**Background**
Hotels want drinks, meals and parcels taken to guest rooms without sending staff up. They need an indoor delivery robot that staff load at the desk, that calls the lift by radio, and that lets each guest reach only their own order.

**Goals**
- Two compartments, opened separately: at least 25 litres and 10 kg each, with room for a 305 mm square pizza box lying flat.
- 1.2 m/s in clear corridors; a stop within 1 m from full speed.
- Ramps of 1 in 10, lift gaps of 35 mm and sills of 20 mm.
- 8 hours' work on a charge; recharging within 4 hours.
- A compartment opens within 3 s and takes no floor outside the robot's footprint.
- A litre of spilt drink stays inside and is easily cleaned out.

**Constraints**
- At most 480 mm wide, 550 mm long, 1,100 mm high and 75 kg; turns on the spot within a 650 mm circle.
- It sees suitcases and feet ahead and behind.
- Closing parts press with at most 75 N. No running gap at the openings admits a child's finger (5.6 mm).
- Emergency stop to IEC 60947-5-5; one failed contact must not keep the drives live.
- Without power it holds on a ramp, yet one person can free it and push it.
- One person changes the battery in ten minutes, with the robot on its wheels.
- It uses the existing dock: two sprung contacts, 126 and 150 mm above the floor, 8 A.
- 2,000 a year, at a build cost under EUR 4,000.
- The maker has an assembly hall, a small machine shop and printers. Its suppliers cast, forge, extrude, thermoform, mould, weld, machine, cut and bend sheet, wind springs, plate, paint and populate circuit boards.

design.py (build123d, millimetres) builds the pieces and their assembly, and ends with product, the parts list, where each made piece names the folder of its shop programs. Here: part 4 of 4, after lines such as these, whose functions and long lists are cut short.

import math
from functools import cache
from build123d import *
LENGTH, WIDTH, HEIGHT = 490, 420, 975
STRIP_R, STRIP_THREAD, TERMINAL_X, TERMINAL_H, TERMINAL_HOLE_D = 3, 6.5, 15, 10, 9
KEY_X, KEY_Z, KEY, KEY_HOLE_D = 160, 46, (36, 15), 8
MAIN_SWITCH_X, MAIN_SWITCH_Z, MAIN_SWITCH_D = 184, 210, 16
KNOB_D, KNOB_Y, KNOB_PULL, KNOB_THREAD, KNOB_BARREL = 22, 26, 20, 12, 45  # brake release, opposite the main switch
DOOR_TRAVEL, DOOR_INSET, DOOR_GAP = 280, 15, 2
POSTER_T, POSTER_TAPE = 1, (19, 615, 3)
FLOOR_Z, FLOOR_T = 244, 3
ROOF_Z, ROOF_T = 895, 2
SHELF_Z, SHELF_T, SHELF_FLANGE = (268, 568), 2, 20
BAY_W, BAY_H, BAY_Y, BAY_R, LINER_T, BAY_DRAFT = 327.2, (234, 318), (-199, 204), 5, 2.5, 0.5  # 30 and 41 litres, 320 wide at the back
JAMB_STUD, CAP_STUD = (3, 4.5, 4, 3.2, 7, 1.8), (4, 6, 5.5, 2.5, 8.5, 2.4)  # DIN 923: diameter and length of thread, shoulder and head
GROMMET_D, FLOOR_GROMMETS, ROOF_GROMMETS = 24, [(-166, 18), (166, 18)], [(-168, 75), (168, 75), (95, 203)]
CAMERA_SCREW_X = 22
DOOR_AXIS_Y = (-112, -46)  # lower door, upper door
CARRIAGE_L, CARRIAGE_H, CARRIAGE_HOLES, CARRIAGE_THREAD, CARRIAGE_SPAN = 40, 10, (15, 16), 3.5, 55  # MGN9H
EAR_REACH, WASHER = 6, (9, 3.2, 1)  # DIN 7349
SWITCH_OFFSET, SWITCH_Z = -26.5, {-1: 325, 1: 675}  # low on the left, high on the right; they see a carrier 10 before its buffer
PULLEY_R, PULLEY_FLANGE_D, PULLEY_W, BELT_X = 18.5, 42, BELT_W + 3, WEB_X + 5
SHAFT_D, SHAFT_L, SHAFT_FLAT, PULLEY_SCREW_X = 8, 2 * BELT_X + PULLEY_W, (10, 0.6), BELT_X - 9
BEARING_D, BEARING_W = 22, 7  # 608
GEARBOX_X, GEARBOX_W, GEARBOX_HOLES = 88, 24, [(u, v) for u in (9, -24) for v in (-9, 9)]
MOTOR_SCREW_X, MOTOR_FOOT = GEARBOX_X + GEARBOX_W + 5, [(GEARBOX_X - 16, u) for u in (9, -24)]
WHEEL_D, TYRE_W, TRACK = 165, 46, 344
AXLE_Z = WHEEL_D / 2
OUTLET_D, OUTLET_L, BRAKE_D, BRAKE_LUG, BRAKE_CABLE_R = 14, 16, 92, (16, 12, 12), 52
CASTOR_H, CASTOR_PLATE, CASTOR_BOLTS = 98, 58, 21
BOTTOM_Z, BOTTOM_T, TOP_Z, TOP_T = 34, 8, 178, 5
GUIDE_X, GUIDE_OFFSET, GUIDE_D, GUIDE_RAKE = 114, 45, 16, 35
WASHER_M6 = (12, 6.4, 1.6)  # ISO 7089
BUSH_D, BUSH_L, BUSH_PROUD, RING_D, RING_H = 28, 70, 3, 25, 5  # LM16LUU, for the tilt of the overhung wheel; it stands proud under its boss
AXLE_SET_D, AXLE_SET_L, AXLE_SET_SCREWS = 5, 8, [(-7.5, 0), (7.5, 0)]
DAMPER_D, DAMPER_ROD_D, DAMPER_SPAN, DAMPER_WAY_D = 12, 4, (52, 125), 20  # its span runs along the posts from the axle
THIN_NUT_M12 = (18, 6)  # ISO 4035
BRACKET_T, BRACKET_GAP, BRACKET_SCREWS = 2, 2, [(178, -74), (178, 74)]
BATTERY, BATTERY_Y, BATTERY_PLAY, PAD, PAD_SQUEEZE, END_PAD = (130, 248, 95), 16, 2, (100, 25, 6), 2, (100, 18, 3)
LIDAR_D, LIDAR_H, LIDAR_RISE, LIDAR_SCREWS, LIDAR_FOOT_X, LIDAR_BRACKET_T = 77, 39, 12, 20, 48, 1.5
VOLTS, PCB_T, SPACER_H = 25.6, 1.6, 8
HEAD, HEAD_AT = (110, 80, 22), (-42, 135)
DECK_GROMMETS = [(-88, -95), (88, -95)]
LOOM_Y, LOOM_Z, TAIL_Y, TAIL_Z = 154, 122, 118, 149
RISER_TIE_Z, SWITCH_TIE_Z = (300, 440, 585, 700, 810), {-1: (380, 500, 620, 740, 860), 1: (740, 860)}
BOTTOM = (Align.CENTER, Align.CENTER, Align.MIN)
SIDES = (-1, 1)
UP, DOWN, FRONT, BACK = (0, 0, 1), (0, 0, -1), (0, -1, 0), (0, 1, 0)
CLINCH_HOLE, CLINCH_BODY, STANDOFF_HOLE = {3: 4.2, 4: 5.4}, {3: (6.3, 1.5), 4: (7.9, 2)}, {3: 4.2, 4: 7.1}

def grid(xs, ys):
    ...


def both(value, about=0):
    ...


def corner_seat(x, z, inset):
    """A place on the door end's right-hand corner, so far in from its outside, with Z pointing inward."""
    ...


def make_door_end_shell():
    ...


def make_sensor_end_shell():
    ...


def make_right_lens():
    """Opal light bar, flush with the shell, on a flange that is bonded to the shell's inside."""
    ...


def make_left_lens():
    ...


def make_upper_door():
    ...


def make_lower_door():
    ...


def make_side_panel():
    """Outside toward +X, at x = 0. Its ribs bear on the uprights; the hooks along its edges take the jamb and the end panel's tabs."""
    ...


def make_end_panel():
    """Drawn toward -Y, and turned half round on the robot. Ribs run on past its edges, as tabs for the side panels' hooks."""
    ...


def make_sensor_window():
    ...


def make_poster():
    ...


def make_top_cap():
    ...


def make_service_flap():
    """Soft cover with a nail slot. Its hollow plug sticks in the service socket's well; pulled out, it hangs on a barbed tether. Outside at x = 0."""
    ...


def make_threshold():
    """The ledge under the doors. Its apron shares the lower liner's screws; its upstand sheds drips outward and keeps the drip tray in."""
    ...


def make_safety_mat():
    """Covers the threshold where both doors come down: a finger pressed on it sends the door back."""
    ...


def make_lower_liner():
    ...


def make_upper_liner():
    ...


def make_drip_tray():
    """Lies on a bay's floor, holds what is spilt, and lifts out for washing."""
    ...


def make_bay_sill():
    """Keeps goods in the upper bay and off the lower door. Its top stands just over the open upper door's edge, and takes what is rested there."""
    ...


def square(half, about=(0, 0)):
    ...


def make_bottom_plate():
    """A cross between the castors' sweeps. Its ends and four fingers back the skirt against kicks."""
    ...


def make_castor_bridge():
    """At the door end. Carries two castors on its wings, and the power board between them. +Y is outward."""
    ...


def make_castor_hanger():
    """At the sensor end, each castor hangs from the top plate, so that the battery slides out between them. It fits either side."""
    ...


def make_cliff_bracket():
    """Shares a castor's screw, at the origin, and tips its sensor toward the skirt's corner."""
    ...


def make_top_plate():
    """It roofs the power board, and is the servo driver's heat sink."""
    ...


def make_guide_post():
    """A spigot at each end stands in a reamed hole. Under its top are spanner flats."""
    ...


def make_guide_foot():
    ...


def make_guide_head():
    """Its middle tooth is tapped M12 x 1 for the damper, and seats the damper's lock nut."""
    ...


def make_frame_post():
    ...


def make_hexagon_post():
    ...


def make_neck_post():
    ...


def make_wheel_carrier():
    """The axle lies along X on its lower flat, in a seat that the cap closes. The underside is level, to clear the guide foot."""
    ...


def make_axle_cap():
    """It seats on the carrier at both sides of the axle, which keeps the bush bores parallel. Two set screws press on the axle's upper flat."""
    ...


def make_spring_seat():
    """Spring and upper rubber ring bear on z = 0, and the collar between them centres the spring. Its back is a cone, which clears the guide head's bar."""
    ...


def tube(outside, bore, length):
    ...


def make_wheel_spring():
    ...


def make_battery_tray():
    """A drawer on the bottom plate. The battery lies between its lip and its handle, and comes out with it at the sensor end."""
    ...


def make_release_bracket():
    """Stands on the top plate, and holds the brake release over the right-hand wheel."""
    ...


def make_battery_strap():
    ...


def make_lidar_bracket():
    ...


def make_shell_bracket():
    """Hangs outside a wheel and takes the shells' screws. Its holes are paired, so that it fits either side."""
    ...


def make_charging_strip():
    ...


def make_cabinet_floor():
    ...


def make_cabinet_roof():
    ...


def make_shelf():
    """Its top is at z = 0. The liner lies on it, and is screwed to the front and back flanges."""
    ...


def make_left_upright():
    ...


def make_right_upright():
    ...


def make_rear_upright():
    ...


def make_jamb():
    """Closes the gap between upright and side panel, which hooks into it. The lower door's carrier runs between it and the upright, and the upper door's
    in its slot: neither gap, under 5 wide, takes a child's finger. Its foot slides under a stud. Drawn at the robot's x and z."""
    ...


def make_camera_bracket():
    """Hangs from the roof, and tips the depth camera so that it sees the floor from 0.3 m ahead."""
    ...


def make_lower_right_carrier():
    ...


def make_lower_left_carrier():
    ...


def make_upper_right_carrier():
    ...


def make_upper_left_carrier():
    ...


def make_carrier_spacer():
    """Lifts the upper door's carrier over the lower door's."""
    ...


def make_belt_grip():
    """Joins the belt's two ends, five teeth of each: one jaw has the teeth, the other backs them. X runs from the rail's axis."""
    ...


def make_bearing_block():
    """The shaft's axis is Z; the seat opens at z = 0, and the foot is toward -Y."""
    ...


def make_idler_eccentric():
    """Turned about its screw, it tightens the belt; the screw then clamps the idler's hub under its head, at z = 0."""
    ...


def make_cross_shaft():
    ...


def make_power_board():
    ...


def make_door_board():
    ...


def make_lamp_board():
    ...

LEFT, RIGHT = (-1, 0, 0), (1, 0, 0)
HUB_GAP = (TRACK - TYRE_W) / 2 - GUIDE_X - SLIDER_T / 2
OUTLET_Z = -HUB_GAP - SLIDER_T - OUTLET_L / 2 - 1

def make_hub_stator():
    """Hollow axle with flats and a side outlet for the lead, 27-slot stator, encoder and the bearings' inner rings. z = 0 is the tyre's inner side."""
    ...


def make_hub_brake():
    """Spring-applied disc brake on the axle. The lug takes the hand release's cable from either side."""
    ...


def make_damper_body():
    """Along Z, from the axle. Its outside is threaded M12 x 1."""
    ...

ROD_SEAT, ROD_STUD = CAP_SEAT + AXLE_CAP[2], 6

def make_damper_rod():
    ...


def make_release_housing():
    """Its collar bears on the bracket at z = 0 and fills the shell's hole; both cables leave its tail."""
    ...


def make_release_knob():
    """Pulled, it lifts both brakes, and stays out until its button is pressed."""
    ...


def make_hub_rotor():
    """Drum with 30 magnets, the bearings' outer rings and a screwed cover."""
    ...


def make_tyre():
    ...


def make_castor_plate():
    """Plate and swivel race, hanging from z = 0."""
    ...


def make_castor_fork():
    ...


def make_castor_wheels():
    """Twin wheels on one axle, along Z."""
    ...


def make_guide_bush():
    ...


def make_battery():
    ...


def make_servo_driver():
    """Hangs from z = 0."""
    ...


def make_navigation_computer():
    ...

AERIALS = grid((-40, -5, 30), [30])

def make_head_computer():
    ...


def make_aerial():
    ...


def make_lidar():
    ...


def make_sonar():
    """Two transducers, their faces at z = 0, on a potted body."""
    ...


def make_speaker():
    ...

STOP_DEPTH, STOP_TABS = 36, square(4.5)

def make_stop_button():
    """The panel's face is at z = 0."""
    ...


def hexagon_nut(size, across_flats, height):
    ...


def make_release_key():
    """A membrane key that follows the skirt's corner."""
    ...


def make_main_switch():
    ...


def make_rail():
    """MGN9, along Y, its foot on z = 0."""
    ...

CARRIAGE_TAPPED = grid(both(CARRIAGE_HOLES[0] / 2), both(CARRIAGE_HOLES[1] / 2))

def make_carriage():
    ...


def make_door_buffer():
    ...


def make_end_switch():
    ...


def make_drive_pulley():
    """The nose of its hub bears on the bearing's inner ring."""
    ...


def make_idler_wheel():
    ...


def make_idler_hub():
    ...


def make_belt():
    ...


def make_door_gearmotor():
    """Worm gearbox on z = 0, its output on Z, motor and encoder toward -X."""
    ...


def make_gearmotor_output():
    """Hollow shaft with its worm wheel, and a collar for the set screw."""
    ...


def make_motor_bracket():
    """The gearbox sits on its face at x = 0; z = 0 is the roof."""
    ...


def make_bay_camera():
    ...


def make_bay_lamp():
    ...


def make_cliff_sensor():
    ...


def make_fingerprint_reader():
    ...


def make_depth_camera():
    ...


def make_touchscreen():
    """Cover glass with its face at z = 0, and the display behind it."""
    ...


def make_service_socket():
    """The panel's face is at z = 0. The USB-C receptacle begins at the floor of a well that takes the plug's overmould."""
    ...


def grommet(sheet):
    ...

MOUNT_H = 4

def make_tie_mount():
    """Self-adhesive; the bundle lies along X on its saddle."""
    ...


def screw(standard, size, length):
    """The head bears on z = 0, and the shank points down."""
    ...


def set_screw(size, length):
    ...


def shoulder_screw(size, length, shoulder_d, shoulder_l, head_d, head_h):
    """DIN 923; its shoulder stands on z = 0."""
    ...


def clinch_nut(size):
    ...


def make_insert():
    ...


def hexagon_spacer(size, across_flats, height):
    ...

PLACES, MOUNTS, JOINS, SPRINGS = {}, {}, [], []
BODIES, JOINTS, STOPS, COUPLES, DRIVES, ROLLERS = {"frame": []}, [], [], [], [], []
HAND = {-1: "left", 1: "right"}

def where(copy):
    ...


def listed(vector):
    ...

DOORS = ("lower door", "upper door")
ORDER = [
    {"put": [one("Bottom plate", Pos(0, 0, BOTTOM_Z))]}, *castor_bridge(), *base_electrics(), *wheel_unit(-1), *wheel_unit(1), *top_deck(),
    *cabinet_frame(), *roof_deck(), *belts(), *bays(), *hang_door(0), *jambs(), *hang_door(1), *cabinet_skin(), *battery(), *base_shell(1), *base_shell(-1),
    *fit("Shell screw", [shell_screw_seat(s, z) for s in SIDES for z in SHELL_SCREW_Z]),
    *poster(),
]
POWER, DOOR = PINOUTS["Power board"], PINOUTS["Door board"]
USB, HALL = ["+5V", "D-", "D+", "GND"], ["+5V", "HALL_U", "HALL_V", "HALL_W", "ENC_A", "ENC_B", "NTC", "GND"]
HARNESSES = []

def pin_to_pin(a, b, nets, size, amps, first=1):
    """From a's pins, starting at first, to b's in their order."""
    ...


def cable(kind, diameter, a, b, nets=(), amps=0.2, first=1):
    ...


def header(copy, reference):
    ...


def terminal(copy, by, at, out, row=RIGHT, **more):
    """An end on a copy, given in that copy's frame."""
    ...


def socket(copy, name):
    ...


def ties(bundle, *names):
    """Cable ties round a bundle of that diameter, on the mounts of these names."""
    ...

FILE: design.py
def plug_half(mount, by, height, way, **more):
    """One half of a plug pair that is tied on a mount."""
    return terminal(MOUNTS[mount], by, (0, 0, MOUNT_H + height / 2), way, BACK, **more)


def climb(lane, heights, slack=1):
    """The run up a lane of ties."""
    steps = [item for k, (low, high) in enumerate(zip(heights, heights[1:])) for item in (high - low + slack, f"{lane} {k + 2}")]
    return [f"{lane} 1", *steps]


def later(step, items):
    """Ends that are plugged, or ties that are closed, after a later step than their harness'."""
    return {name: {**item, "after": step} for name, item in items.items()}


def covered(cover, *via):
    return {"via": list(via), "cover": cover}


def harness(name, after, ends, runs, holds=None, **conductors):
    HARNESSES.append({"name": name, "after": after, "ends": ends, "holds": holds or {}, "runs": runs, **conductors})


def lead(name, after, a, b, way, cover=None, **more):
    """A harness of one run."""
    harness(name, after, {"a": a, "b": b}, [covered(cover, "a", *way, "b") if cover else ["a", *way, "b"]], **more)


def release_cable(side):
    """From a brake's lug in a loop up through the top plate to the knob. The left one crosses over the navigation computer."""
    x = side * ((TRACK - TYRE_W) / 2 - HUB_GAP / 2)
    across = [([-80, -64, 238], RIGHT), ([70, -64, 238], RIGHT), ([150, -54, 218], (1, 0.3, -0.2))] if side < 0 else [([163, -50, 205], (1, 0.4, 0.3))]
    way = [([x, -57, TOP_Z], UP), *across, ([MAIN_SWITCH_X, KNOB_Y - KNOB_BARREL, MAIN_SWITCH_Z - side * 2.2], BACK)]
    lug = [HAND[side] + " suspension", [x, -BRAKE_LUG[0] / 2, AXLE_Z + BRAKE_CABLE_R], list(FRONT)]
    return {"d": 4, "finish": "black plastic", "through": [lug, *[["frame", point, list(heading)] for point, heading in way]]}


def drive_wiring():
    """Each motor's lead rises in a loop that takes the suspension's travel. The battery's leads lie on its straps, and hang down over its front."""
    board, servo, after = "Power board-1", "Servo driver-1", "@top deck"
    harness("Battery lead", board, {"supply": header(board, "J1"), "master": header(board, "J11"), **later("@battery", {name: socket("Battery-1", name) for name in ("out", "data")})},
            [["supply", 105, [34, -126, 160], "right strap 1"], covered("twisted", "master", 90, [30, -104, 146], "right strap 1"), covered("braid", "right strap 1", 137, "right strap 2"),
             ["right strap 2", 190, [56, 160, 156], [50, 192, 136], "out"], covered("twisted", "right strap 2", 160, [36, 150, 150], [26, 168, 130], "data")], ties(8, "right strap 1", "right strap 2"),
            wires=pin_to_pin("supply", "out", POWER["J1"], "AWG12 silicone", 17) + pin_to_pin("master", "data", POWER["J11"], "AWG26", 0.1))
    lead("Servo supply", after, header(board, "J2"), socket(servo, "power"), [165, [55, -150, 168], [10, -135, 170]], wires=pin_to_pin("a", "b", POWER["J2"], "AWG12 silicone", 14))
    lead("Servo bus lead", after, header(board, "J6"), socket(servo, "bus"), [150, [70, -130, 166], [34, -108, 171]], cables=[cable("5x0.14 twisted cable", 3.6, "a", "b", POWER["J6"], 0.1)])
    for side, stator, reference in zip(SIDES, ("Hub stator-1", "Hub stator-2"), ("J13", "J14")):
        tie, brake_tie = HAND[side] + " motor", HAND[side] + " brake"
        harness(HAND[side].capitalize() + " motor lead", after,
                {"axle": terminal(stator, "lead", (OUTLET_D / 2, 0, OUTLET_Z), RIGHT, BACK), "phases": socket(servo, f"phases {side}"), "sensors": socket(servo, f"sensors {side}"), "brake": header(board, reference)},
                [covered("sleeve", "axle", 145, [side * 87, 68, 138], tie), [tie, 95, [side * 92, -20, 168], "phases"], [tie, 70, "sensors"],
                 covered("sleeve", tie, 115, [side * 88, -15, 148], brake_tie), [brake_tie, 95, [side * 66, -102, 134], [side * 48, -110, 142], "brake"]], {**ties(8, tie), **ties(3.5, brake_tie)},
                wires=pin_to_pin("axle", "phases", ["U", "V", "W"], "AWG16 silicone", 10) + pin_to_pin("axle", "sensors", HALL, "AWG26 flex", 0.1, 4) + pin_to_pin("axle", "brake", POWER[reference], "AWG26 flex", 0.45, 12))
    for side, k, reference in ((-1, 1, "J9"), (1, 2, "J10")):
        lead(HAND[side].capitalize() + " cliff lead", board, header(board, reference), socket(f"Cliff sensor-{k}", "out"), [150, [side * 76, -208, 150], [side * 135, -199, 166]], "sleeve", wires=pin_to_pin("a", "b", POWER[reference], "AWG26", 0.02))


def lamp_wires(plug, lamp, net, first):
    return pin_to_pin(plug, lamp, ["+24V", net + ">LAMP"], "AWG24", 0.1, first)


def door_end_wiring():
    """The loom is tied into the shell on the bench. Its tail lets the shell stand clear of the chassis while its one plug is put in."""
    left, middle, right, flank, tail = (f"door end shell {k}" for k in range(1, 6))
    tabs, nets = {str(k + 1): listed((where("Stop button-1") * Pos(*tab, -STOP_DEPTH)).position) for k, tab in enumerate(STOP_TABS)}, POWER["J8"]
    ends = {"plug": {**header("Power board-1", "J8"), "after": "@door end shell"}, "left": header("Lamp board-3", "J1"), "right": header("Lamp board-4", "J1"),
            "stop": terminal("Stop button-1", "spade 2.8", (0, 0, -STOP_DEPTH), DOWN, pins=tabs), "sonar": socket("Sonar-1", "out"), "speaker": socket("Speaker-1", "out"),
            "key": plug_half("skirt 2", "JST PH 2", 6, RIGHT, mates="Release key lead.b")}
    lead("Release key lead", MOUNTS[tail], terminal("Release key-1", "lead", corner_seat(KEY_X, KEY_Z, 0).position, BACK), plug_half("skirt 2", "JST PH 2", 6, LEFT), [30, "skirt 1", 29],
         holds=ties(1.6, "skirt 1"), wires=pin_to_pin("a", "b", nets[12:14], "AWG28", 0.01))
    runs = [covered("braid", "plug", 260, [92, -186, 158], [112, -178, 130], [150, -174, 122], [165, -140, 140], [172, -116, 168], tail), covered("braid", tail, 54, flank, 140, [170, -210, LOOM_Z], right, 109, middle, 109, left),
            [right, 100, [134, -207, 122], [126, -192, 136], "right"], [right, 95, [145, -226, 132], "key"],
            [left, 100, [-134, -207, 122], [-126, -190, 136], "left"], [left, 145, [-143, -205, 122], [-146, -170, 122], "speaker"],
            [left, 175, [-52, -224, 140], [-34, -190, 156], [-22, -160, 155], "stop"], [left, 170, [-52, -229, 150], [-42, -229, 186], [-22, -208, 194], "sonar"]]
    wires = [*lamp_wires("plug", "left", "LAMP_A", 1), *lamp_wires("plug", "right", "LAMP_A", 3), *pin_to_pin("plug", "stop", nets[4:8], "AWG24", 0.1, 5), *pin_to_pin("plug", "sonar", nets[8:12], "AWG26", 0.1, 9),
             *pin_to_pin("plug", "key", nets[12:14], "AWG28", 0.01, 13), *pin_to_pin("plug", "speaker", nets[14:], "AWG26", 0.6, 15)]
    harness("Door end loom", MOUNTS[tail], ends, runs, {**ties(6.5, tail, flank, right), **ties(5.6, middle, left)}, wires=wires)


def sensor_end_wiring():
    """The loom's rings go under their screws on the bench. Its tail meets the chassis' harness in one plug pair, under the top plate's edge."""
    left, middle, right, flank, tail = (f"sensor end shell {k}" for k in range(1, 6))
    charge = lambda source, minus, plus: [["GND", source + ".1", minus, "AWG16 silicone black", 8], ["DOCK", source + ".2", plus, "AWG16 silicone red", 8]]
    harness("Sensor end", "@top deck",
            {"signals": header("Power board-1", "J7"), "dock": header("Power board-1", "J3"), "pair": plug_half("deck plug", "Mini-Fit 2x2", 12, LEFT), "left": socket("Cliff sensor-3", "out"), "right": socket("Cliff sensor-4", "out")},
            [["signals", 75, "left strap 1"], ["dock", 105, [-44, -128, 160], "left strap 1"], covered("braid", "left strap 1", 137, "left strap 2", 110, [-66, 106, 160], [-92, 120, 166], "deck 1", 110, "deck 2"), ["deck 2", 45, "pair"],
             covered("sleeve", "deck 1", 105, [-125, 185, 166], "left"), covered("sleeve", "deck 2", 145, [0, 196, 166], [60, 200, 166], "deck 3", 85, "right")],
            {**ties(7.5, "left strap 1", "left strap 2", "deck 1", "deck 2"), **ties(3.5, "deck 3")},
            wires=[*charge("dock", "pair.1", "pair.2"), ["+24V", "signals.1", "pair.3", "AWG24 red", 0.2], ["LAMP_B", "signals.2", "pair.4", "AWG24 blue", 0.2],
                   *pin_to_pin("signals", "left", POWER["J7"][2:5], "AWG26", 0.02, 3), *pin_to_pin("signals", "right", POWER["J7"][5:], "AWG26", 0.02, 6)])
    rings = {name: terminal(f"Terminal post-{k}", "ring M4", (0, 0, TERMINAL_H), RIGHT, UP) for k, name in enumerate(("minus", "plus"), 1)}
    harness("Sensor end loom", MOUNTS[tail],
            {"pair": plug_half("deck plug", "Mini-Fit 2x2", 12, RIGHT, mates="Sensor end.pair", after="@sensor end shell"), "right": header("Lamp board-1", "J1"), "left": header("Lamp board-2", "J1"), **rings},
            [covered("braid", "pair", 255, [92, 204, 156], [138, 176, 126], [164, 140, 136], [172, 116, 168], tail), covered("braid", tail, 54, flank, 140, [170, 210, LOOM_Z], right),
             [right, 100, [134, 207, 122], [126, 192, 136], "right"], [right, 109, middle, 109, left, 100, [-134, 207, 122], [-126, 190, 136], "left"], [right, 110, "minus"], [right, 115, "plus"]],
            {**ties(6.5, tail, flank, right), **ties(2.8, middle, left)}, wires=[*charge("pair", "minus.1", "plus.1"), *lamp_wires("pair", "left", "LAMP_B", 3), *lamp_wires("pair", "right", "LAMP_B", 3)])


def neck_wiring():
    computer, after = "Navigation computer-1", "@top deck"
    lead("Computer lead", after, header("Power board-1", "J5"), socket(computer, "power"), [150, [64, -110, 156], [84, -94, TOP_Z], [90, -66, 212]], "twisted", wires=pin_to_pin("a", "b", POWER["J5"], "AWG22", 1))
    harness("Neck lead", after, {"base": header("Power board-1", "J12"), "switch": socket("Main switch-1", "out"), "audio": socket(computer, "audio")},
            [["base", 120, [-70, -112, 150], [*DECK_GROMMETS[0], TOP_Z], "neck"], covered("twisted", "neck", 155, [-118, -30, 196], [-170, -36, 218], "switch"), covered("twisted", "neck", 75, [-96, -34, 208], "audio")], ties(3, "neck"),
            wires=pin_to_pin("base", "switch", POWER["J12"][:2], "AWG24", 0.1) + pin_to_pin("base", "audio", POWER["J12"][2:], "AWG26", 0.6, 3))
    for k, way in enumerate(([60], [130])):
        lead(f"Lidar lead {k + 1}", after, socket(computer, f"lidar {k}"), socket(f"Lidar-{k + 1}", "out"), way, "sleeve", wires=pin_to_pin("a", "b", ["+5V", "TX", "RX", "GND", "SPIN"], "AWG26", 0.4))


def riser_wiring():
    """Supply and bus climb the right upright, and data the left. Each takes along a lead from the lower bay's ceiling, and the right one the safety mat's."""
    after, lanes = "Bay lamp-1", {side: climb(HAND[side] + " riser", RISER_TIE_Z) for side in SIDES}
    lane = lanes[1]
    upper = {"head": header("Door board-1", "J1"), "light": header("Door board-1", "J6"), "guard": header("Door board-1", "J9"), "lamp": socket("Bay lamp-1", "out")}
    harness("Trunk", "@cabinet frame", {"base": header("Power board-1", "J4"), **later(after, upper), **later("Safety mat-1", {"mat": socket("Safety mat-1", "out")})},
            [covered("braid", "base", 295, [80, -114, 155], [92, -97, TOP_Z], [108, -60, 204], [145, -10, 214], [*FLOOR_GROMMETS[1], FLOOR_Z], *lane),
             covered("braid", lane[-1], 210, [167, 78, ROOF_Z], [152, 76, 942], "head"), [lane[-1], 185, [167, 69, ROOF_Z], [152, 60, 928], "light"], ["lamp", 125, "right shelf", 115, [155, 18, 540], lane[4]],
             [lane[-1], 195, [171, 70, ROOF_Z], [156, 52, 928], "guard"], covered("sleeve", "mat", 66, [156, -164, 250], "floor 1", 86, "floor 2", 100, [160, 6, 258], lane[0])],
            {**ties(6.4, *lane[::2]), **later(after, ties(2, "right shelf")), **ties(2.5, "floor 1", "floor 2")},
            wires=[w for w in pin_to_pin("base", "head", POWER["J4"], "AWG20", 1.5) if "CAN" not in w[0]] + pin_to_pin("light", "lamp", DOOR["J6"], "AWG26", 0.1) + pin_to_pin("guard", "mat", DOOR["J9"], "AWG26", 0.01),
            cables=[{"kind": "2x0.14 twisted pair cable", "d": 2.8, "from": "base", "to": "head", "cores": [["CANH", "3", "3", "yellow", 0.1], ["CANL", "6", "6", "green", 0.1]]}])
    lane = lanes[-1]
    harness("Data riser", after, {"base": socket("Navigation computer-1", "net"), "head": socket("Head computer-1", "net"), "port": socket("Head computer-1", "lower camera"), "camera": socket("Bay camera-1", "out")},
            [["base", 176, [-140, -12, 208], [*FLOOR_GROMMETS[0], FLOOR_Z], *lane, 230, [-169, 77, ROOF_Z], [-165, 118, 922], "head"],
             [lane[-1], 250, [-163, 72, ROOF_Z], [-115, 92, 940], "port"], ["camera", 100, "left shelf", 115, [-155, 18, 540], lane[4]]],
            {**ties(6.4, *lane[::2]), **ties(2.4, "left shelf")}, cables=[cable("Cat6 slim patch cable", 3.8, "base", "head"), cable("4x0.08 screened USB cable", 2.4, "port", "camera", USB)])


def door_wiring():
    board, after = "Door board-1", "@roof deck"
    for side, reference, switches in ((-1, "J4", ("End switch-1", "End switch-2")), (1, "J5", ("End switch-3", "End switch-4"))):
        lower, upper = (climb(f"{HAND[side]} {door}", SWITCH_TIE_Z[side], 0.1) for door in DOORS)
        ends = {"inputs": header(board, reference), **{door: terminal(switch, "lead", (0, 13, 5.4), BACK) for door, switch in zip(("lower", "upper"), switches)}}
        holds, cables = ties(2.8, *lower[::2], *upper[::2]), [cable("3x0.14 cable", 2.8, "inputs", door, DOOR[reference][k:k + 3], 0.02, k + 1) for door, k in (("lower", 0), ("upper", 3))]
        windows = [[side * BELT_X, y + SWITCH_OFFSET, ROOF_Z] for y in DOOR_AXIS_Y]
        if side < 0:
            runs = [["lower", 42.1, *lower, 95, windows[0], "roof 1", 126, "roof 2", 82, "roof 6"], ["upper", 42.1, *upper, 95, windows[1], "roof 3", 126, "roof 4", 78, "roof 7"],
                    ["motor", 60, "roof 5", 66, "roof 6", 58, "roof 7", 75, [56, 6, 930], "inputs"], ["roof 7", 80, [76, 8, 925], "bridge"]]
            harness("Low switches and lower motor", after, {**ends, "motor": socket("Door gearmotor-1", "out"), "bridge": header(board, "J2")}, runs,
                    {**holds, **ties(2.9, *[f"roof {k}" for k in range(1, 6)]), **ties(4.8, "roof 6"), **ties(5.6, "roof 7")}, cables=cables, wires=pin_to_pin("bridge", "motor", DOOR["J2"], "AWG26", 0.5))
        else:
            runs = [["lower", 53, *lower, 125, windows[0], [140, -139, 905], "roof 8", 65, "roof 9", 75, [126, 6, 930], "inputs"], ["upper", 53, *upper, 125, windows[1], [142, -73, 907], "roof 9"]]
            harness("High switches", after, ends, runs, {**holds, **ties(2.8, "roof 8"), **ties(4.8, "roof 9")}, cables=cables)
    lead("Upper motor lead", after, header(board, "J3"), socket("Door gearmotor-2", "out"), [70, "roof 10", 70], holds=ties(2.9, "roof 10"), wires=pin_to_pin("a", "b", DOOR["J3"], "AWG26", 0.5))


def head_wiring():
    # Screen and reader are plugged later, while the cap is held over the roof
    head, after = "Head computer-1", "Bay lamp-2"
    lead("Head supply", after, header("Door board-1", "J8"), socket(head, "power"), [65], "twisted", wires=pin_to_pin("a", "b", DOOR["J8"], "AWG22", 1.6))
    lead("Upper lamp lead", after, header("Door board-1", "J7"), socket("Bay lamp-2", "out"), [60], wires=pin_to_pin("a", "b", DOOR["J7"], "AWG26", 0.1))
    for name, port, far, way in (("Upper camera lead", "upper camera", socket("Bay camera-2", "out"), [105, [-30, 40, 925]]),
                                 ("Service lead", "service", terminal("Service socket-1", "lead", (0, 0, -14), DOWN), [125, [-135, 70, 906]]),
                                 ("Reader lead", "reader", socket("Fingerprint reader-1", "out"), [130, [25, 135, 945], [25, 95, 935]])):
        lead(name, after, socket(head, port), far, way, cables=[cable("4x0.08 screened USB cable", 2.4, "a", "b", USB)])
    lead("Depth camera lead", after, socket(head, "depth"), socket("Depth camera-1", "out"), [190, [85, 172, 922], [95, 206, ROOF_Z], [90, 221, 862]], cables=[cable("USB cable", 3.5, "a", "b", amps=0.4)])
    lead("Screen lead", after, socket(head, "screen"), socket("Touchscreen-1", "out"), [195, [-55, 25, 935], [5, 40, 950]], cables=[cable("USB cable", 3.5, "a", "b", amps=1)])


# Rails, all from the 25.6 V 25 Ah battery through F1 (25 A) on the power board:
#   VM     K2 and K3, 14 A   servo driver, by the servo supply; it feeds both hub motors, their Hall sensors and encoders by the motor leads
#   VDOOR  VM, F7 2 A        the door board's two DRV8871, by the trunk; they feed the door motors by the motor leads, which also carry the encoders
#   VBRAKE VM, F10 1.5 A, K4 lifts the hub motors' spring brakes, 0.9 A; so does the release key, by F8, while it is pressed. The release knob needs no power
#   VNAV   K1, F4 2 A        navigation computer, by its lead; it feeds both lidars (5 V, 0.4 A each) and the speaker
#   VCAB   K1, F5 3 A        door board, by the trunk; its 12 V (3 A) feeds the head computer, whose USB ports feed screen, cameras and reader
#   VAUX   0.5 A PTC         12 V from the door board for end switches and bay lamps; the safety mat, by the trunk, is an input of that board
#   +24V   K1, F6 1 A        lamp boards, the stop circuit, and 5 V for the controller and, by F9 (0.2 A PTC), sonar and cliff sensors
#   DOCK   F2 10 A           charging strips, 8 A, through diodes: they charge a flat or switched-off robot, and the battery never feeds them
# The main switch, or the dock while that is on, starts K1, and the controller holds it in. K2 and K4 close first and charge VM through 22 ohm, which K3 then bridges.
# At every start the controller tests each relay for a weld, and the servo driver tries both brakes, so the robot does not drive with the release knob out.
# One contact of the stop button feeds K2's coil, the other K3's and K4's, and each a stop input of the servo driver, which at once slows down at the rated stop.
# Rated stop, laden, on floors with a friction of 0.45 or more: 1.5 m/s2 on the level, and 0.6 m/s2 on ramps to 7 degrees, set with the ramp speed. Either takes a second.
# A closing door backs off, as it does when the safety mat is touched. About a second later the relays drop: either contact alone cuts the drives and sets the brakes.
# It drives sensor end first, at up to 1.5 m/s where the depth camera sees floor 1.2 m ahead, and at 0.6 m/s on ramps; sills are taken that way too.
# Otherwise, and always door end first, it keeps to 0.3 m/s: it then stops in 45 mm, of the 87 by which the cliff sensors lead the castors.
# CAN joins battery, servo driver, power board, door board and both computers; Ethernet joins the computers.
# At 5% of the battery's counted charge the controller lets K1 go. The board then draws 0.3 mA, and the rest is left for the release key.
for wiring in (drive_wiring, door_end_wiring, sensor_end_wiring, neck_wiring, riser_wiring, door_wiring, head_wiring):
    wiring()

# ================================================================ pieces
MADE = {
    "Door end shell": ("PC-ABS", "#f2f1f4 plastic"),
    "Sensor end shell": ("PC-ABS", "#f2f1f4 plastic"),
    "Left lens": ("PC", "#cfe6ff plastic"),
    "Right lens": ("PC", "#cfe6ff plastic"),
    "Upper door": ("ABS", "#f2f1f4 plastic"),
    "Lower door": ("ABS", "#f2f1f4 plastic"),
    "Side panel": ("ABS", "#f2f1f4 plastic"),
    "End panel": ("ABS", "#f2f1f4 plastic"),
    "Top cap": ("PC-ABS", "#f2f1f4 plastic"),
    "Threshold": ("ABS", "#f2f1f4 plastic"),
    "Service flap": ("TPE", "#f2f1f4 plastic"),
    "Sensor window": ("PC", "#15151a plastic"),
    "Poster": ("PET", "#a85c2c plastic"),
    "Lower liner": ("PP", "light grey plastic"),
    "Upper liner": ("PP", "light grey plastic"),
    "Drip tray": ("PP", "light grey plastic"),
    "Bay sill": ("aluminium 5052-H32", "light grey paint"),
    "Bottom plate": ("mild steel S235", "black paint"),
    "Castor bridge": ("mild steel S235", "black paint"),
    "Castor hanger": ("mild steel S235", "black paint"),
    "Cliff bracket": ("galvanised steel DX51D", "zinc steel"),
    "Top plate": ("mild steel S235", "black paint"),
    "Guide post": ("hardened shaft steel", "steel"),
    "Guide foot": ("free-cutting steel 11SMnPb30", "zinc steel"),
    "Guide head": ("free-cutting steel 11SMnPb30", "zinc steel"),
    "Frame post": ("free-cutting steel 11SMnPb30", "zinc steel"),
    "Hexagon post": ("free-cutting steel 11SMnPb30", "zinc steel"),
    "Neck post": ("free-cutting steel 11SMnPb30", "zinc steel"),
    "Wheel carrier": ("aluminium 6061-T6", "aluminium"),
    "Axle cap": ("structural steel S355", "zinc steel"),
    "Spring seat": ("aluminium 6061-T6", "aluminium"),
    "Wheel spring": ("spring steel", "zinc steel"),
    "Battery tray": ("galvanised steel DX51D", "zinc steel"),
    "Battery strap": ("galvanised steel DX51D", "zinc steel"),
    "Release bracket": ("structural steel S355", "zinc steel"),
    "Lidar bracket": ("steel DC01", "black paint"),
    "Shell bracket": ("galvanised steel DX51D", "zinc steel"),
    "Charging strip": ("brass C360", "nickel"),
    "Cabinet floor": ("mild steel S235", "zinc steel"),
    "Cabinet roof": ("aluminium 5052-H32", "aluminium"),
    "Shelf": ("aluminium 5052-H32", "aluminium"),
    "Left upright": ("aluminium 6063-T6", "black anodised aluminium"),
    "Right upright": ("aluminium 6063-T6", "black anodised aluminium"),
    "Rear upright": ("aluminium 6063-T6", "black anodised aluminium"),
    "Jamb": ("steel DC01", "#f2f1f4 paint"),
    "Camera bracket": ("galvanised steel DX51D", "zinc steel"),
    "Lower left carrier": ("structural steel S355", "blackened steel"),
    "Lower right carrier": ("structural steel S355", "blackened steel"),
    "Upper left carrier": ("structural steel S355", "blackened steel"),
    "Upper right carrier": ("structural steel S355", "blackened steel"),
    "Carrier spacer": ("aluminium 6061-T6", "aluminium"),
    "Belt grip": ("acetal (POM)", "black plastic"),
    "Bearing block": ("aluminium 6061-T6", "aluminium"),
    "Idler eccentric": ("free-cutting steel 11SMnPb30", "zinc steel"),
    "Cross shaft": ("hardened shaft steel", "steel"),
    "Motor bracket": ("galvanised steel DX51D", "zinc steel"),
    "Power board": ("FR4", "green"),
    "Door board": ("FR4", "green"),
    "Lamp board": ("FR4", "white"),
}
PITCHES = {3: 0.5, 4: 0.7, 6: 1}


def thread(size, start, end, male=False, pitch=None):
    return {"male": male, "d": size, "pitch": pitch or PITCHES[size], "from": list(start), "to": list(end)}


def threads(size, points, z0, z1, **more):
    return [thread(size, (x, y, z0), (x, y, z1), **more) for x, y in points]


def unit(name, finish, grams, tapped=(), **more):
    return {"bought": name, "finish": finish, "grams": grams, **({"threads": tapped} if tapped else {}), **more}


HUB_MOTOR = "servo hub motor 6.5 inch 24 V 160 W, 8 N m, with Hall sensors, 1400-line encoder and spring-applied brake 24 V 10 W, 6.5 N m, with hand release"
DAMPER = "hydraulic damper M12x1, stroke 54, 0.4 N s/mm both ways"
RELEASE = "self-locking pull control with push-button unlock, stroke 20, with two Bowden cables"
CASTOR = "twin-wheel swivel castor 75 mm, 40 kg"
GUIDE = "linear guide MGN9H, rail 375 with two carriages"
IDLER = "idler pulley HTD 5M 24 teeth with ball bearings"
GEARMOTOR = "worm gear motor 24 V 12 W 40:1, 0.8 N m at 63 rpm, hollow shaft 8, Hall encoder"
BOUGHT = {
    "Hub stator": unit(HUB_MOTOR, "steel", 2000),
    "Hub brake": unit(HUB_MOTOR, "blackened steel", 600),
    "Hub rotor": unit(HUB_MOTOR, "black paint", 1400),
    "Tyre": unit(HUB_MOTOR, "#2c2c30 rubber", 450, material="rubber"),
    "Castor plate": unit(CASTOR, "zinc steel", 160, threads(6, square(CASTOR_BOLTS), 0, -7)),
    "Castor fork": unit(CASTOR, "grey plastic", 110),
    "Castor wheels": unit(CASTOR, "#3a3a40 plastic", 190),
    "Guide bush": unit("linear ball bushing LM16LUU 16 x 28 x 70", "steel", 145),
    "Damper body": unit(DAMPER, "blackened steel", 40, threads(DAMPER_D, [(0, 0)], *DAMPER_SPAN, male=True, pitch=1)),
    "Damper rod": unit(DAMPER, "chrome", 10, threads(DAMPER_ROD_D, [(0, 0)], ROD_SEAT, ROD_SEAT - ROD_STUD, male=True)),
    "Release housing": unit(RELEASE, "zinc steel", 50, threads(KNOB_THREAD, [(0, 0)], 0, -14, male=True, pitch=1)),
    "Release knob": unit(RELEASE, "#c4182c plastic", 20),
    "Rubber ring": unit("rubber buffer ring 25 x 5 for a 16 mm rod", "black rubber", 2, material="rubber"),
    "Battery": unit("LiFePO4 battery pack 25.6 V 25 Ah with protection board, thermistor and charge counter on CAN", "#1668c8 plastic", 6200),
    "Servo driver": unit("two-channel hub servo driver 24 V, 15 A rated and 30 A peak a channel, CAN, two 24 V stop inputs", "black paint", 450),
    "Navigation computer": unit("fanless computer 24 V 20 W with CAN, inertial sensor and audio amplifier", "dark grey paint", 750),
    "Head computer": unit("Android computer 12 V 10 W with Wi-Fi, 4G and lift radio", "aluminium", 260, threads(6.35, AERIALS, HEAD[2], HEAD[2] + 6, male=True, pitch=0.7)),
    "Aerial": unit("stub aerial SMA", "black plastic", 4, threads(6.35, [(0, 0)], 0, 7, pitch=0.7)),
    "Lidar": unit("scanning lidar 5 V 2 W, 10 m, 40 scans a second", "black plastic", 190, threads(3, square(LIDAR_SCREWS), 0, 6)),
    "Sonar": unit("ultrasonic range sensor 5 V", "black plastic", 12),
    "Speaker": unit("loudspeaker 52 mm 8 ohm 3 W with adhesive gasket", "black plastic", 45),
    "Stop button": unit("emergency stop switch 22 mm to IEC 60947-5-5, two closed contacts, 24 V 3 A", "#c4182c plastic", 35, threads(22, [(0, 0)], 0, -14, male=True, pitch=1)),
    "Stop nut": unit("panel nut M22x1", "zinc steel", 8, threads(22, [(0, 0)], 0, 4, pitch=1)),
    "Release key": unit("self-adhesive membrane key with lead", "#45484c plastic", 1),
    "Main switch": unit("snap-in latching push switch 16 mm, 36 V 2 A", "#3f7fd0 plastic", 10, material="PA6"),
    "Cliff sensor": unit("snap-in infrared cliff sensor 5 V, switching at 150 mm", "black plastic", 5, material="ABS"),
    "Safety mat": unit("self-adhesive membrane switching mat, 5 N, with 8k2 end resistor", "#f2f1f4 plastic", 14),
    "Rail": unit(GUIDE, "steel", 143),
    "Carriage": unit(GUIDE, "steel", 26, threads(3, CARRIAGE_TAPPED, CARRIAGE_H, CARRIAGE_H - CARRIAGE_THREAD)),
    "Door buffer": unit("rubber buffer 10 x 8 with M4 stud", "black rubber", 2, threads(4, [(0, 0)], 0, -4.5, male=True)),
    "End switch": unit("inductive proximity sensor 12 V NPN, 2.5 mm range on all metals, with lead", "#e0a020 plastic", 8),
    "Drive pulley": unit("timing pulley HTD 5M 24 teeth, bore 8", "aluminium", 31, [thread(4, (0, 12, PULLEY_SCREW_X - BELT_X), (0, 3.4, PULLEY_SCREW_X - BELT_X))]),
    "Idler wheel": unit(IDLER, "aluminium", 23),
    "Idler hub": unit(IDLER, "steel", 5),
    "Belt": unit("open-ended timing belt HTD 5M, 6 wide, 1420 long", "black rubber", 32, material="rubber"),
    "Door gearmotor": unit(GEARMOTOR, "zinc steel", 210, threads(3, GEARBOX_HOLES, 0, 6)),
    "Gearmotor output": unit(GEARMOTOR, "steel", 40, [thread(4, (0, 10, MOTOR_SCREW_X - GEARBOX_X), (0, 3.4, MOTOR_SCREW_X - GEARBOX_X))]),
    "Bay camera": unit("snap-in wide-angle USB camera 5 V", "black plastic", 10, material="ABS"),
    "Bay lamp": unit("snap-in LED lamp 12 V 1 W", "white plastic", 8, material="PC"),
    "Fingerprint reader": unit("snap-in fingerprint sensor 5 V", "dark grey plastic", 10, material="ABS"),
    "Depth camera": unit("depth camera 0.15 to 3 m, USB 5 V 2 W", "black paint", 35, threads(3, grid(both(CAMERA_SCREW_X), [0]), 0, 6)),
    "Touchscreen": unit("touchscreen 10.1 inch with cover glass and adhesive gasket, USB-C 5 V 5 W", "#5f9be6 plastic", 480),
    "Service socket": unit("snap-in USB-C panel socket with lead", "black plastic", 6, material="PA6"),
    "Board spacer": unit("hexagon spacer M3 x 8, male and female", "brass", 2, threads(3, [(0, 0)], 0, -5, male=True) + threads(3, [(0, 0)], SPACER_H, 2)),
    "Terminal post": unit("hexagon spacer M4 x 10, male and female", "brass", 3, threads(4, [(0, 0)], 0, -5, male=True) + threads(4, [(0, 0)], TERMINAL_H, 2), material="brass C360"),
    "Cap stud": unit("shoulder screw DIN 923 M4 x 2.5", "zinc steel", 2, threads(4, [(0, 0)], 0, -6, male=True)),
    "Jamb stud": unit("shoulder screw DIN 923 M3 x 3.2", "zinc steel", 1, threads(3, [(0, 0)], 0, -JAMB_STUD[1], male=True)),
    "Washer": unit("thick washer DIN 7349 3.2 x 9 x 1", "zinc steel", 0.4),
    "Battery pad": unit("self-adhesive EPDM foam pad 100 x 25 x 6 with slip film", "black rubber", 2, material="foam"),
    "Battery end pad": unit("self-adhesive EPDM foam pad 100 x 18 x 3", "black rubber", 1, material="foam"),
    "Poster tape": unit("double-sided foam tape 19 x 3", "white rubber", 4, material="foam"),
    "Tie mount": unit("self-adhesive cable tie mount 12.5 x 12.5", "white plastic", 0.5, material="PA6"),
    "Deck grommet": unit("rubber grommet 24 x 20 for 5 mm sheet", "black rubber", 2, material="rubber"),
    "Floor grommet": unit("rubber grommet 24 x 20 for 3 mm sheet", "black rubber", 2, material="rubber"),
    "Roof grommet": unit("rubber grommet 24 x 20 for 2 mm sheet", "black rubber", 2, material="rubber"),
    "Bearing inner ring": {"bought": "BEARING 608"},
    "Bearing outer ring": {"bought": "BEARING 608"},
    "Release nut": {"bought": "ISO4035 M12x1"},
    "Damper nut": {"bought": "ISO4035 M12x1"},
    "Washer M6": {"bought": "ISO7089 M6"},
    "Clinch nut M3": {"bought": "CLINCH M3"},
    "Clinch nut M4": {"bought": "CLINCH M4"},
    "Insert M4": {"bought": "INSERT M4x6"},
    "Standoff M3": {"bought": "STANDOFF M3x8"},
    "Standoff M4": {"bought": "STANDOFF M4x4"},
    "Shell screw": {"bought": "ISO7380 M4x8", "finish": "blackened steel"},
    **{name: {"bought": name.replace(kind, standard)} for name in PLACES
       for kind, standard in (("Screw", "ISO7380"), ("Cap screw", "ISO4762"), ("Set screw", "ISO4026"), ("Tapping screw", "TAPPING")) if name.startswith(kind)},
}


def placed(piece, name):
    return [at * piece for at in PLACES[name]]


if __name__ == "__main__":
    assembly = Compound(children=[
        *placed(make_door_end_shell(), "Door end shell"),  # Door end shell
        *placed(make_sensor_end_shell(), "Sensor end shell"),  # Sensor end shell
        *placed(make_left_lens(), "Left lens"),  # Left lens
        *placed(make_right_lens(), "Right lens"),  # Right lens
        *placed(make_upper_door(), "Upper door"),  # Upper door
        *placed(make_lower_door(), "Lower door"),  # Lower door
        *placed(make_side_panel(), "Side panel"),  # Side panel
        *placed(make_end_panel(), "End panel"),  # End panel
        *placed(make_top_cap(), "Top cap"),  # Top cap
        *placed(make_threshold(), "Threshold"),  # Threshold
        *placed(make_service_flap(), "Service flap"),  # Service flap
        *placed(make_sensor_window(), "Sensor window"),  # Sensor window
        *placed(make_poster(), "Poster"),  # Poster
        *placed(make_lower_liner(), "Lower liner"),  # Lower liner
        *placed(make_upper_liner(), "Upper liner"),  # Upper liner
        *placed(make_drip_tray(), "Drip tray"),  # Drip tray
        *placed(make_bay_sill(), "Bay sill"),  # Bay sill
        *placed(make_bottom_plate(), "Bottom plate"),  # Bottom plate
        *placed(make_castor_bridge(), "Castor bridge"),  # Castor bridge
        *placed(make_castor_hanger(), "Castor hanger"),  # Castor hanger
        *placed(make_cliff_bracket(), "Cliff bracket"),  # Cliff bracket
        *placed(make_top_plate(), "Top plate"),  # Top plate
        *placed(make_guide_post(), "Guide post"),  # Guide post
        *placed(make_guide_foot(), "Guide foot"),  # Guide foot

        *placed(make_guide_head(), "Guide head"),  # Guide head
        *placed(make_frame_post(), "Frame post"),  # Frame post
        *placed(make_hexagon_post(), "Hexagon post"),  # Hexagon post
        *placed(make_neck_post(), "Neck post"),  # Neck post
        *placed(make_wheel_carrier(), "Wheel carrier"),  # Wheel carrier
        *placed(make_axle_cap(), "Axle cap"),  # Axle cap
        *placed(make_spring_seat(), "Spring seat"),  # Spring seat
        *placed(make_wheel_spring(), "Wheel spring"),  # Wheel spring
        *placed(make_battery_tray(), "Battery tray"),  # Battery tray
        *placed(make_battery_strap(), "Battery strap"),  # Battery strap
        *placed(make_release_bracket(), "Release bracket"),  # Release bracket
        *placed(make_lidar_bracket(), "Lidar bracket"),  # Lidar bracket
        *placed(make_shell_bracket(), "Shell bracket"),  # Shell bracket
        *placed(make_charging_strip(), "Charging strip"),  # Charging strip
        *placed(make_cabinet_floor(), "Cabinet floor"),  # Cabinet floor
        *placed(make_cabinet_roof(), "Cabinet roof"),  # Cabinet roof
        *placed(make_shelf(), "Shelf"),  # Shelf
        *placed(make_left_upright(), "Left upright"),  # Left upright
        *placed(make_right_upright(), "Right upright"),  # Right upright
        *placed(make_rear_upright(), "Rear upright"),  # Rear upright
        *placed(make_jamb(), "Jamb"),  # Jamb
        *placed(make_camera_bracket(), "Camera bracket"),  # Camera bracket
        *placed(make_lower_left_carrier(), "Lower left carrier"),  # Lower left carrier
        *placed(make_lower_right_carrier(), "Lower right carrier"),  # Lower right carrier
        *placed(make_upper_left_carrier(), "Upper left carrier"),  # Upper left carrier
        *placed(make_upper_right_carrier(), "Upper right carrier"),  # Upper right carrier
        *placed(make_carrier_spacer(), "Carrier spacer"),  # Carrier spacer
        *placed(make_belt_grip(), "Belt grip"),  # Belt grip
        *placed(make_bearing_block(), "Bearing block"),  # Bearing block
        *placed(make_idler_eccentric(), "Idler eccentric"),  # Idler eccentric
        *placed(make_cross_shaft(), "Cross shaft"),  # Cross shaft
        *placed(make_motor_bracket(), "Motor bracket"),  # Motor bracket
        *placed(make_power_board(), "Power board"),  # Power board
        *placed(make_door_board(), "Door board"),  # Door board
        *placed(make_lamp_board(), "Lamp board"),  # Lamp board
        *placed(make_hub_stator(), "Hub stator"),  # Hub stator
        *placed(make_hub_brake(), "Hub brake"),  # Hub brake
        *placed(make_hub_rotor(), "Hub rotor"),  # Hub rotor
        *placed(make_tyre(), "Tyre"),  # Tyre
        *placed(make_castor_plate(), "Castor plate"),  # Castor plate
        *placed(make_castor_fork(), "Castor fork"),  # Castor fork
        *placed(make_castor_wheels(), "Castor wheels"),  # Castor wheels
        *placed(make_guide_bush(), "Guide bush"),  # Guide bush
        *placed(make_damper_body(), "Damper body"),  # Damper body
        *placed(make_damper_rod(), "Damper rod"),  # Damper rod
        *placed(make_release_housing(), "Release housing"),  # Release housing
        *placed(make_release_knob(), "Release knob"),  # Release knob
        *placed(make_battery(), "Battery"),  # Battery
        *placed(make_servo_driver(), "Servo driver"),  # Servo driver
        *placed(make_navigation_computer(), "Navigation computer"),  # Navigation computer
        *placed(make_head_computer(), "Head computer"),  # Head computer
        *placed(make_aerial(), "Aerial"),  # Aerial
        *placed(make_lidar(), "Lidar"),  # Lidar
        *placed(make_sonar(), "Sonar"),  # Sonar
        *placed(make_cliff_sensor(), "Cliff sensor"),  # Cliff sensor
        *placed(make_speaker(), "Speaker"),  # Speaker
        *placed(make_stop_button(), "Stop button"),  # Stop button
        *placed(hexagon_nut(22, 27, 4), "Stop nut"),  # Stop nut
        *placed(make_release_key(), "Release key"),  # Release key
        *placed(make_safety_mat(), "Safety mat"),  # Safety mat
        *placed(make_main_switch(), "Main switch"),  # Main switch
        *placed(make_rail(), "Rail"),  # Rail
        *placed(make_carriage(), "Carriage"),  # Carriage
        *placed(make_door_buffer(), "Door buffer"),  # Door buffer
        *placed(make_end_switch(), "End switch"),  # End switch
        *placed(make_drive_pulley(), "Drive pulley"),  # Drive pulley
        *placed(make_idler_wheel(), "Idler wheel"),  # Idler wheel
        *placed(make_idler_hub(), "Idler hub"),  # Idler hub
        *placed(make_belt(), "Belt"),  # Belt
        *placed(make_door_gearmotor(), "Door gearmotor"),  # Door gearmotor
        *placed(make_gearmotor_output(), "Gearmotor output"),  # Gearmotor output
        *placed(make_bay_camera(), "Bay camera"),  # Bay camera
        *placed(make_bay_lamp(), "Bay lamp"),  # Bay lamp
        *placed(make_fingerprint_reader(), "Fingerprint reader"),  # Fingerprint reader
        *placed(make_depth_camera(), "Depth camera"),  # Depth camera
        *placed(make_touchscreen(), "Touchscreen"),  # Touchscreen
        *placed(make_service_socket(), "Service socket"),  # Service socket
        *placed(shoulder_screw(*CAP_STUD), "Cap stud"),  # Cap stud
        *placed(shoulder_screw(*JAMB_STUD), "Jamb stud"),  # Jamb stud
        *placed(make_tie_mount(), "Tie mount"),  # Tie mount
        *placed(tube(RING_D, GUIDE_D - 0.4, RING_H), "Rubber ring"),  # Rubber ring
        *placed(Box(*POSTER_TAPE, align=BOTTOM), "Poster tape"),  # Poster tape
        *placed(grommet(TOP_T), "Deck grommet"),  # Deck grommet
        *placed(grommet(FLOOR_T), "Floor grommet"),  # Floor grommet
        *placed(grommet(ROOF_T), "Roof grommet"),  # Roof grommet
        *placed(tube(12.5, SHAFT_D - 0.005, BEARING_W), "Bearing inner ring"),  # Bearing inner ring
        *placed(tube(BEARING_D, 12.6, BEARING_W), "Bearing outer ring"),  # Bearing outer ring
        *placed(hexagon_spacer(3, 5.5, SPACER_H), "Board spacer"),  # Board spacer
        *placed(hexagon_spacer(4, 7, TERMINAL_H), "Terminal post"),  # Terminal post
        *placed(Box(*PAD, align=BOTTOM), "Battery pad"),  # Battery pad
        *placed(tube(*WASHER), "Washer"),  # Washer
        *placed(Box(*END_PAD, align=BOTTOM), "Battery end pad"),  # Battery end pad
        *placed(tube(*WASHER_M6), "Washer M6"),  # Washer M6
        *placed(hexagon_nut(KNOB_THREAD, *THIN_NUT_M12), "Release nut"),  # Release nut
        *placed(hexagon_nut(DAMPER_D, *THIN_NUT_M12), "Damper nut"),  # Damper nut
        *placed(clinch_nut(3), "Clinch nut M3"),  # Clinch nut M3
        *placed(clinch_nut(4), "Clinch nut M4"),  # Clinch nut M4
        *placed(make_insert(), "Insert M4"),  # Insert M4
        *placed(tube(STANDOFF_HOLE[3], 3, SPACER_H), "Standoff M3"),  # Standoff M3
        *placed(tube(STANDOFF_HOLE[4], 4, BRACKET_T + BRACKET_GAP), "Standoff M4"),  # Standoff M4
        *placed(set_screw(4, 6), "Set screw M4x6"),  # Set screw M4x6
        *placed(set_screw(AXLE_SET_D, AXLE_SET_L), "Set screw M5x8"),  # Set screw M5x8
        *placed(screw("ISO7380", 4, 8), "Shell screw"),  # Shell screw
        *placed(screw("ISO7380", 3, 5), "Screw M3x5"),  # Screw M3x5
        *placed(screw("ISO7380", 3, 6), "Screw M3x6"),  # Screw M3x6
        *placed(screw("ISO7380", 3, 8), "Screw M3x8"),  # Screw M3x8
        *placed(screw("ISO7380", 3, 10), "Screw M3x10"),  # Screw M3x10
        *placed(screw("ISO7380", 3, 12), "Screw M3x12"),  # Screw M3x12
        *placed(screw("ISO7380", 4, 6), "Screw M4x6"),  # Screw M4x6
        *placed(screw("ISO7380", 4, 8), "Screw M4x8"),  # Screw M4x8
        *placed(screw("ISO7380", 4, 10), "Screw M4x10"),  # Screw M4x10
        *placed(screw("ISO7380", 4, 14), "Screw M4x14"),  # Screw M4x14
        *placed(screw("ISO7380", 4, 40), "Screw M4x40"),  # Screw M4x40
        *placed(screw("ISO7380", 5, 8), "Screw M5x8"),  # Screw M5x8
        *placed(screw("ISO7380", 5, 16), "Screw M5x16"),  # Screw M5x16
        *placed(screw("ISO7380", 5, 18), "Screw M5x18"),  # Screw M5x18
        *placed(screw("ISO7380", 6, 12), "Screw M6x12"),  # Screw M6x12
        *placed(screw("ISO7380", 6, 14), "Screw M6x14"),  # Screw M6x14
        *placed(screw("ISO7380", 6, 16), "Screw M6x16"),  # Screw M6x16
        *placed(screw("ISO7380", 8, 16), "Screw M8x16"),  # Screw M8x16
        *placed(screw("ISO4762", 3, 8), "Cap screw M3x8"),  # Cap screw M3x8
        *placed(screw("ISO4762", 6, 20), "Cap screw M6x20"),  # Cap screw M6x20
        *placed(screw("TAPPING", 2.9, 16), "Tapping screw 2.9x16"),  # Tapping screw 2.9x16
        *placed(screw("TAPPING", 2.9, 9.5), "Tapping screw 2.9x9.5"),  # Tapping screw 2.9x9.5
        *placed(screw("TAPPING", 3.5, 13), "Tapping screw 3.5x13"),  # Tapping screw 3.5x13
    ])

    product = {
        "name": "Hotel delivery robot",
        "yearly": 2000,
        "pieces": {**{name: {"folder": name.lower().replace(" ", "_"), "material": material, "finish": finish} for name, (material, finish) in MADE.items()}, **BOUGHT},
        "bodies": BODIES,
        "joins": JOINS,
        "joints": JOINTS,
        "stops": STOPS,
        "couples": COUPLES,
        "springs": SPRINGS,
        "drives": DRIVES,
        "rolls": {"along": list(BACK), "wheels": ROLLERS},
        "tools": [{"on": tub, "at": [0, 0, z + LINER_T], "payload_kg": 10} for tub, z in zip(("Lower liner-1", "Upper liner-1"), SHELF_Z)],
        "carries": [{"on": [tub], "newtons": 100} for tub in ("Lower liner-1", "Upper liner-1")],
        "harnesses": HARNESSES,
        "cables": [release_cable(side) for side in SIDES],
        "order": ORDER,
        "show": [
            {"light": True, "seconds": 0.3},
            {"move": {"roll": 500}, "seconds": 1.8},
            {"move": {"upper door": -DOOR_TRAVEL}, "seconds": 2.3},
            {"move": {"upper door": 0}, "seconds": 2.3},
            {"move": {"lower door": DOOR_TRAVEL}, "seconds": 2.3},
            {"move": {"lower door": 0}, "seconds": 2.3},
            {"move": {"roll": 420, **{j["name"]: 180 for j in JOINTS if j["name"].endswith("swivel")}}, "seconds": 0.8},
            {"move": {"roll": 0}, "seconds": 1.5},
        ],
        "spec": {"size": [WIDTH, LENGTH, HEIGHT], "grams": 63000, "volts": VOLTS, "run_hours": 8},
    }
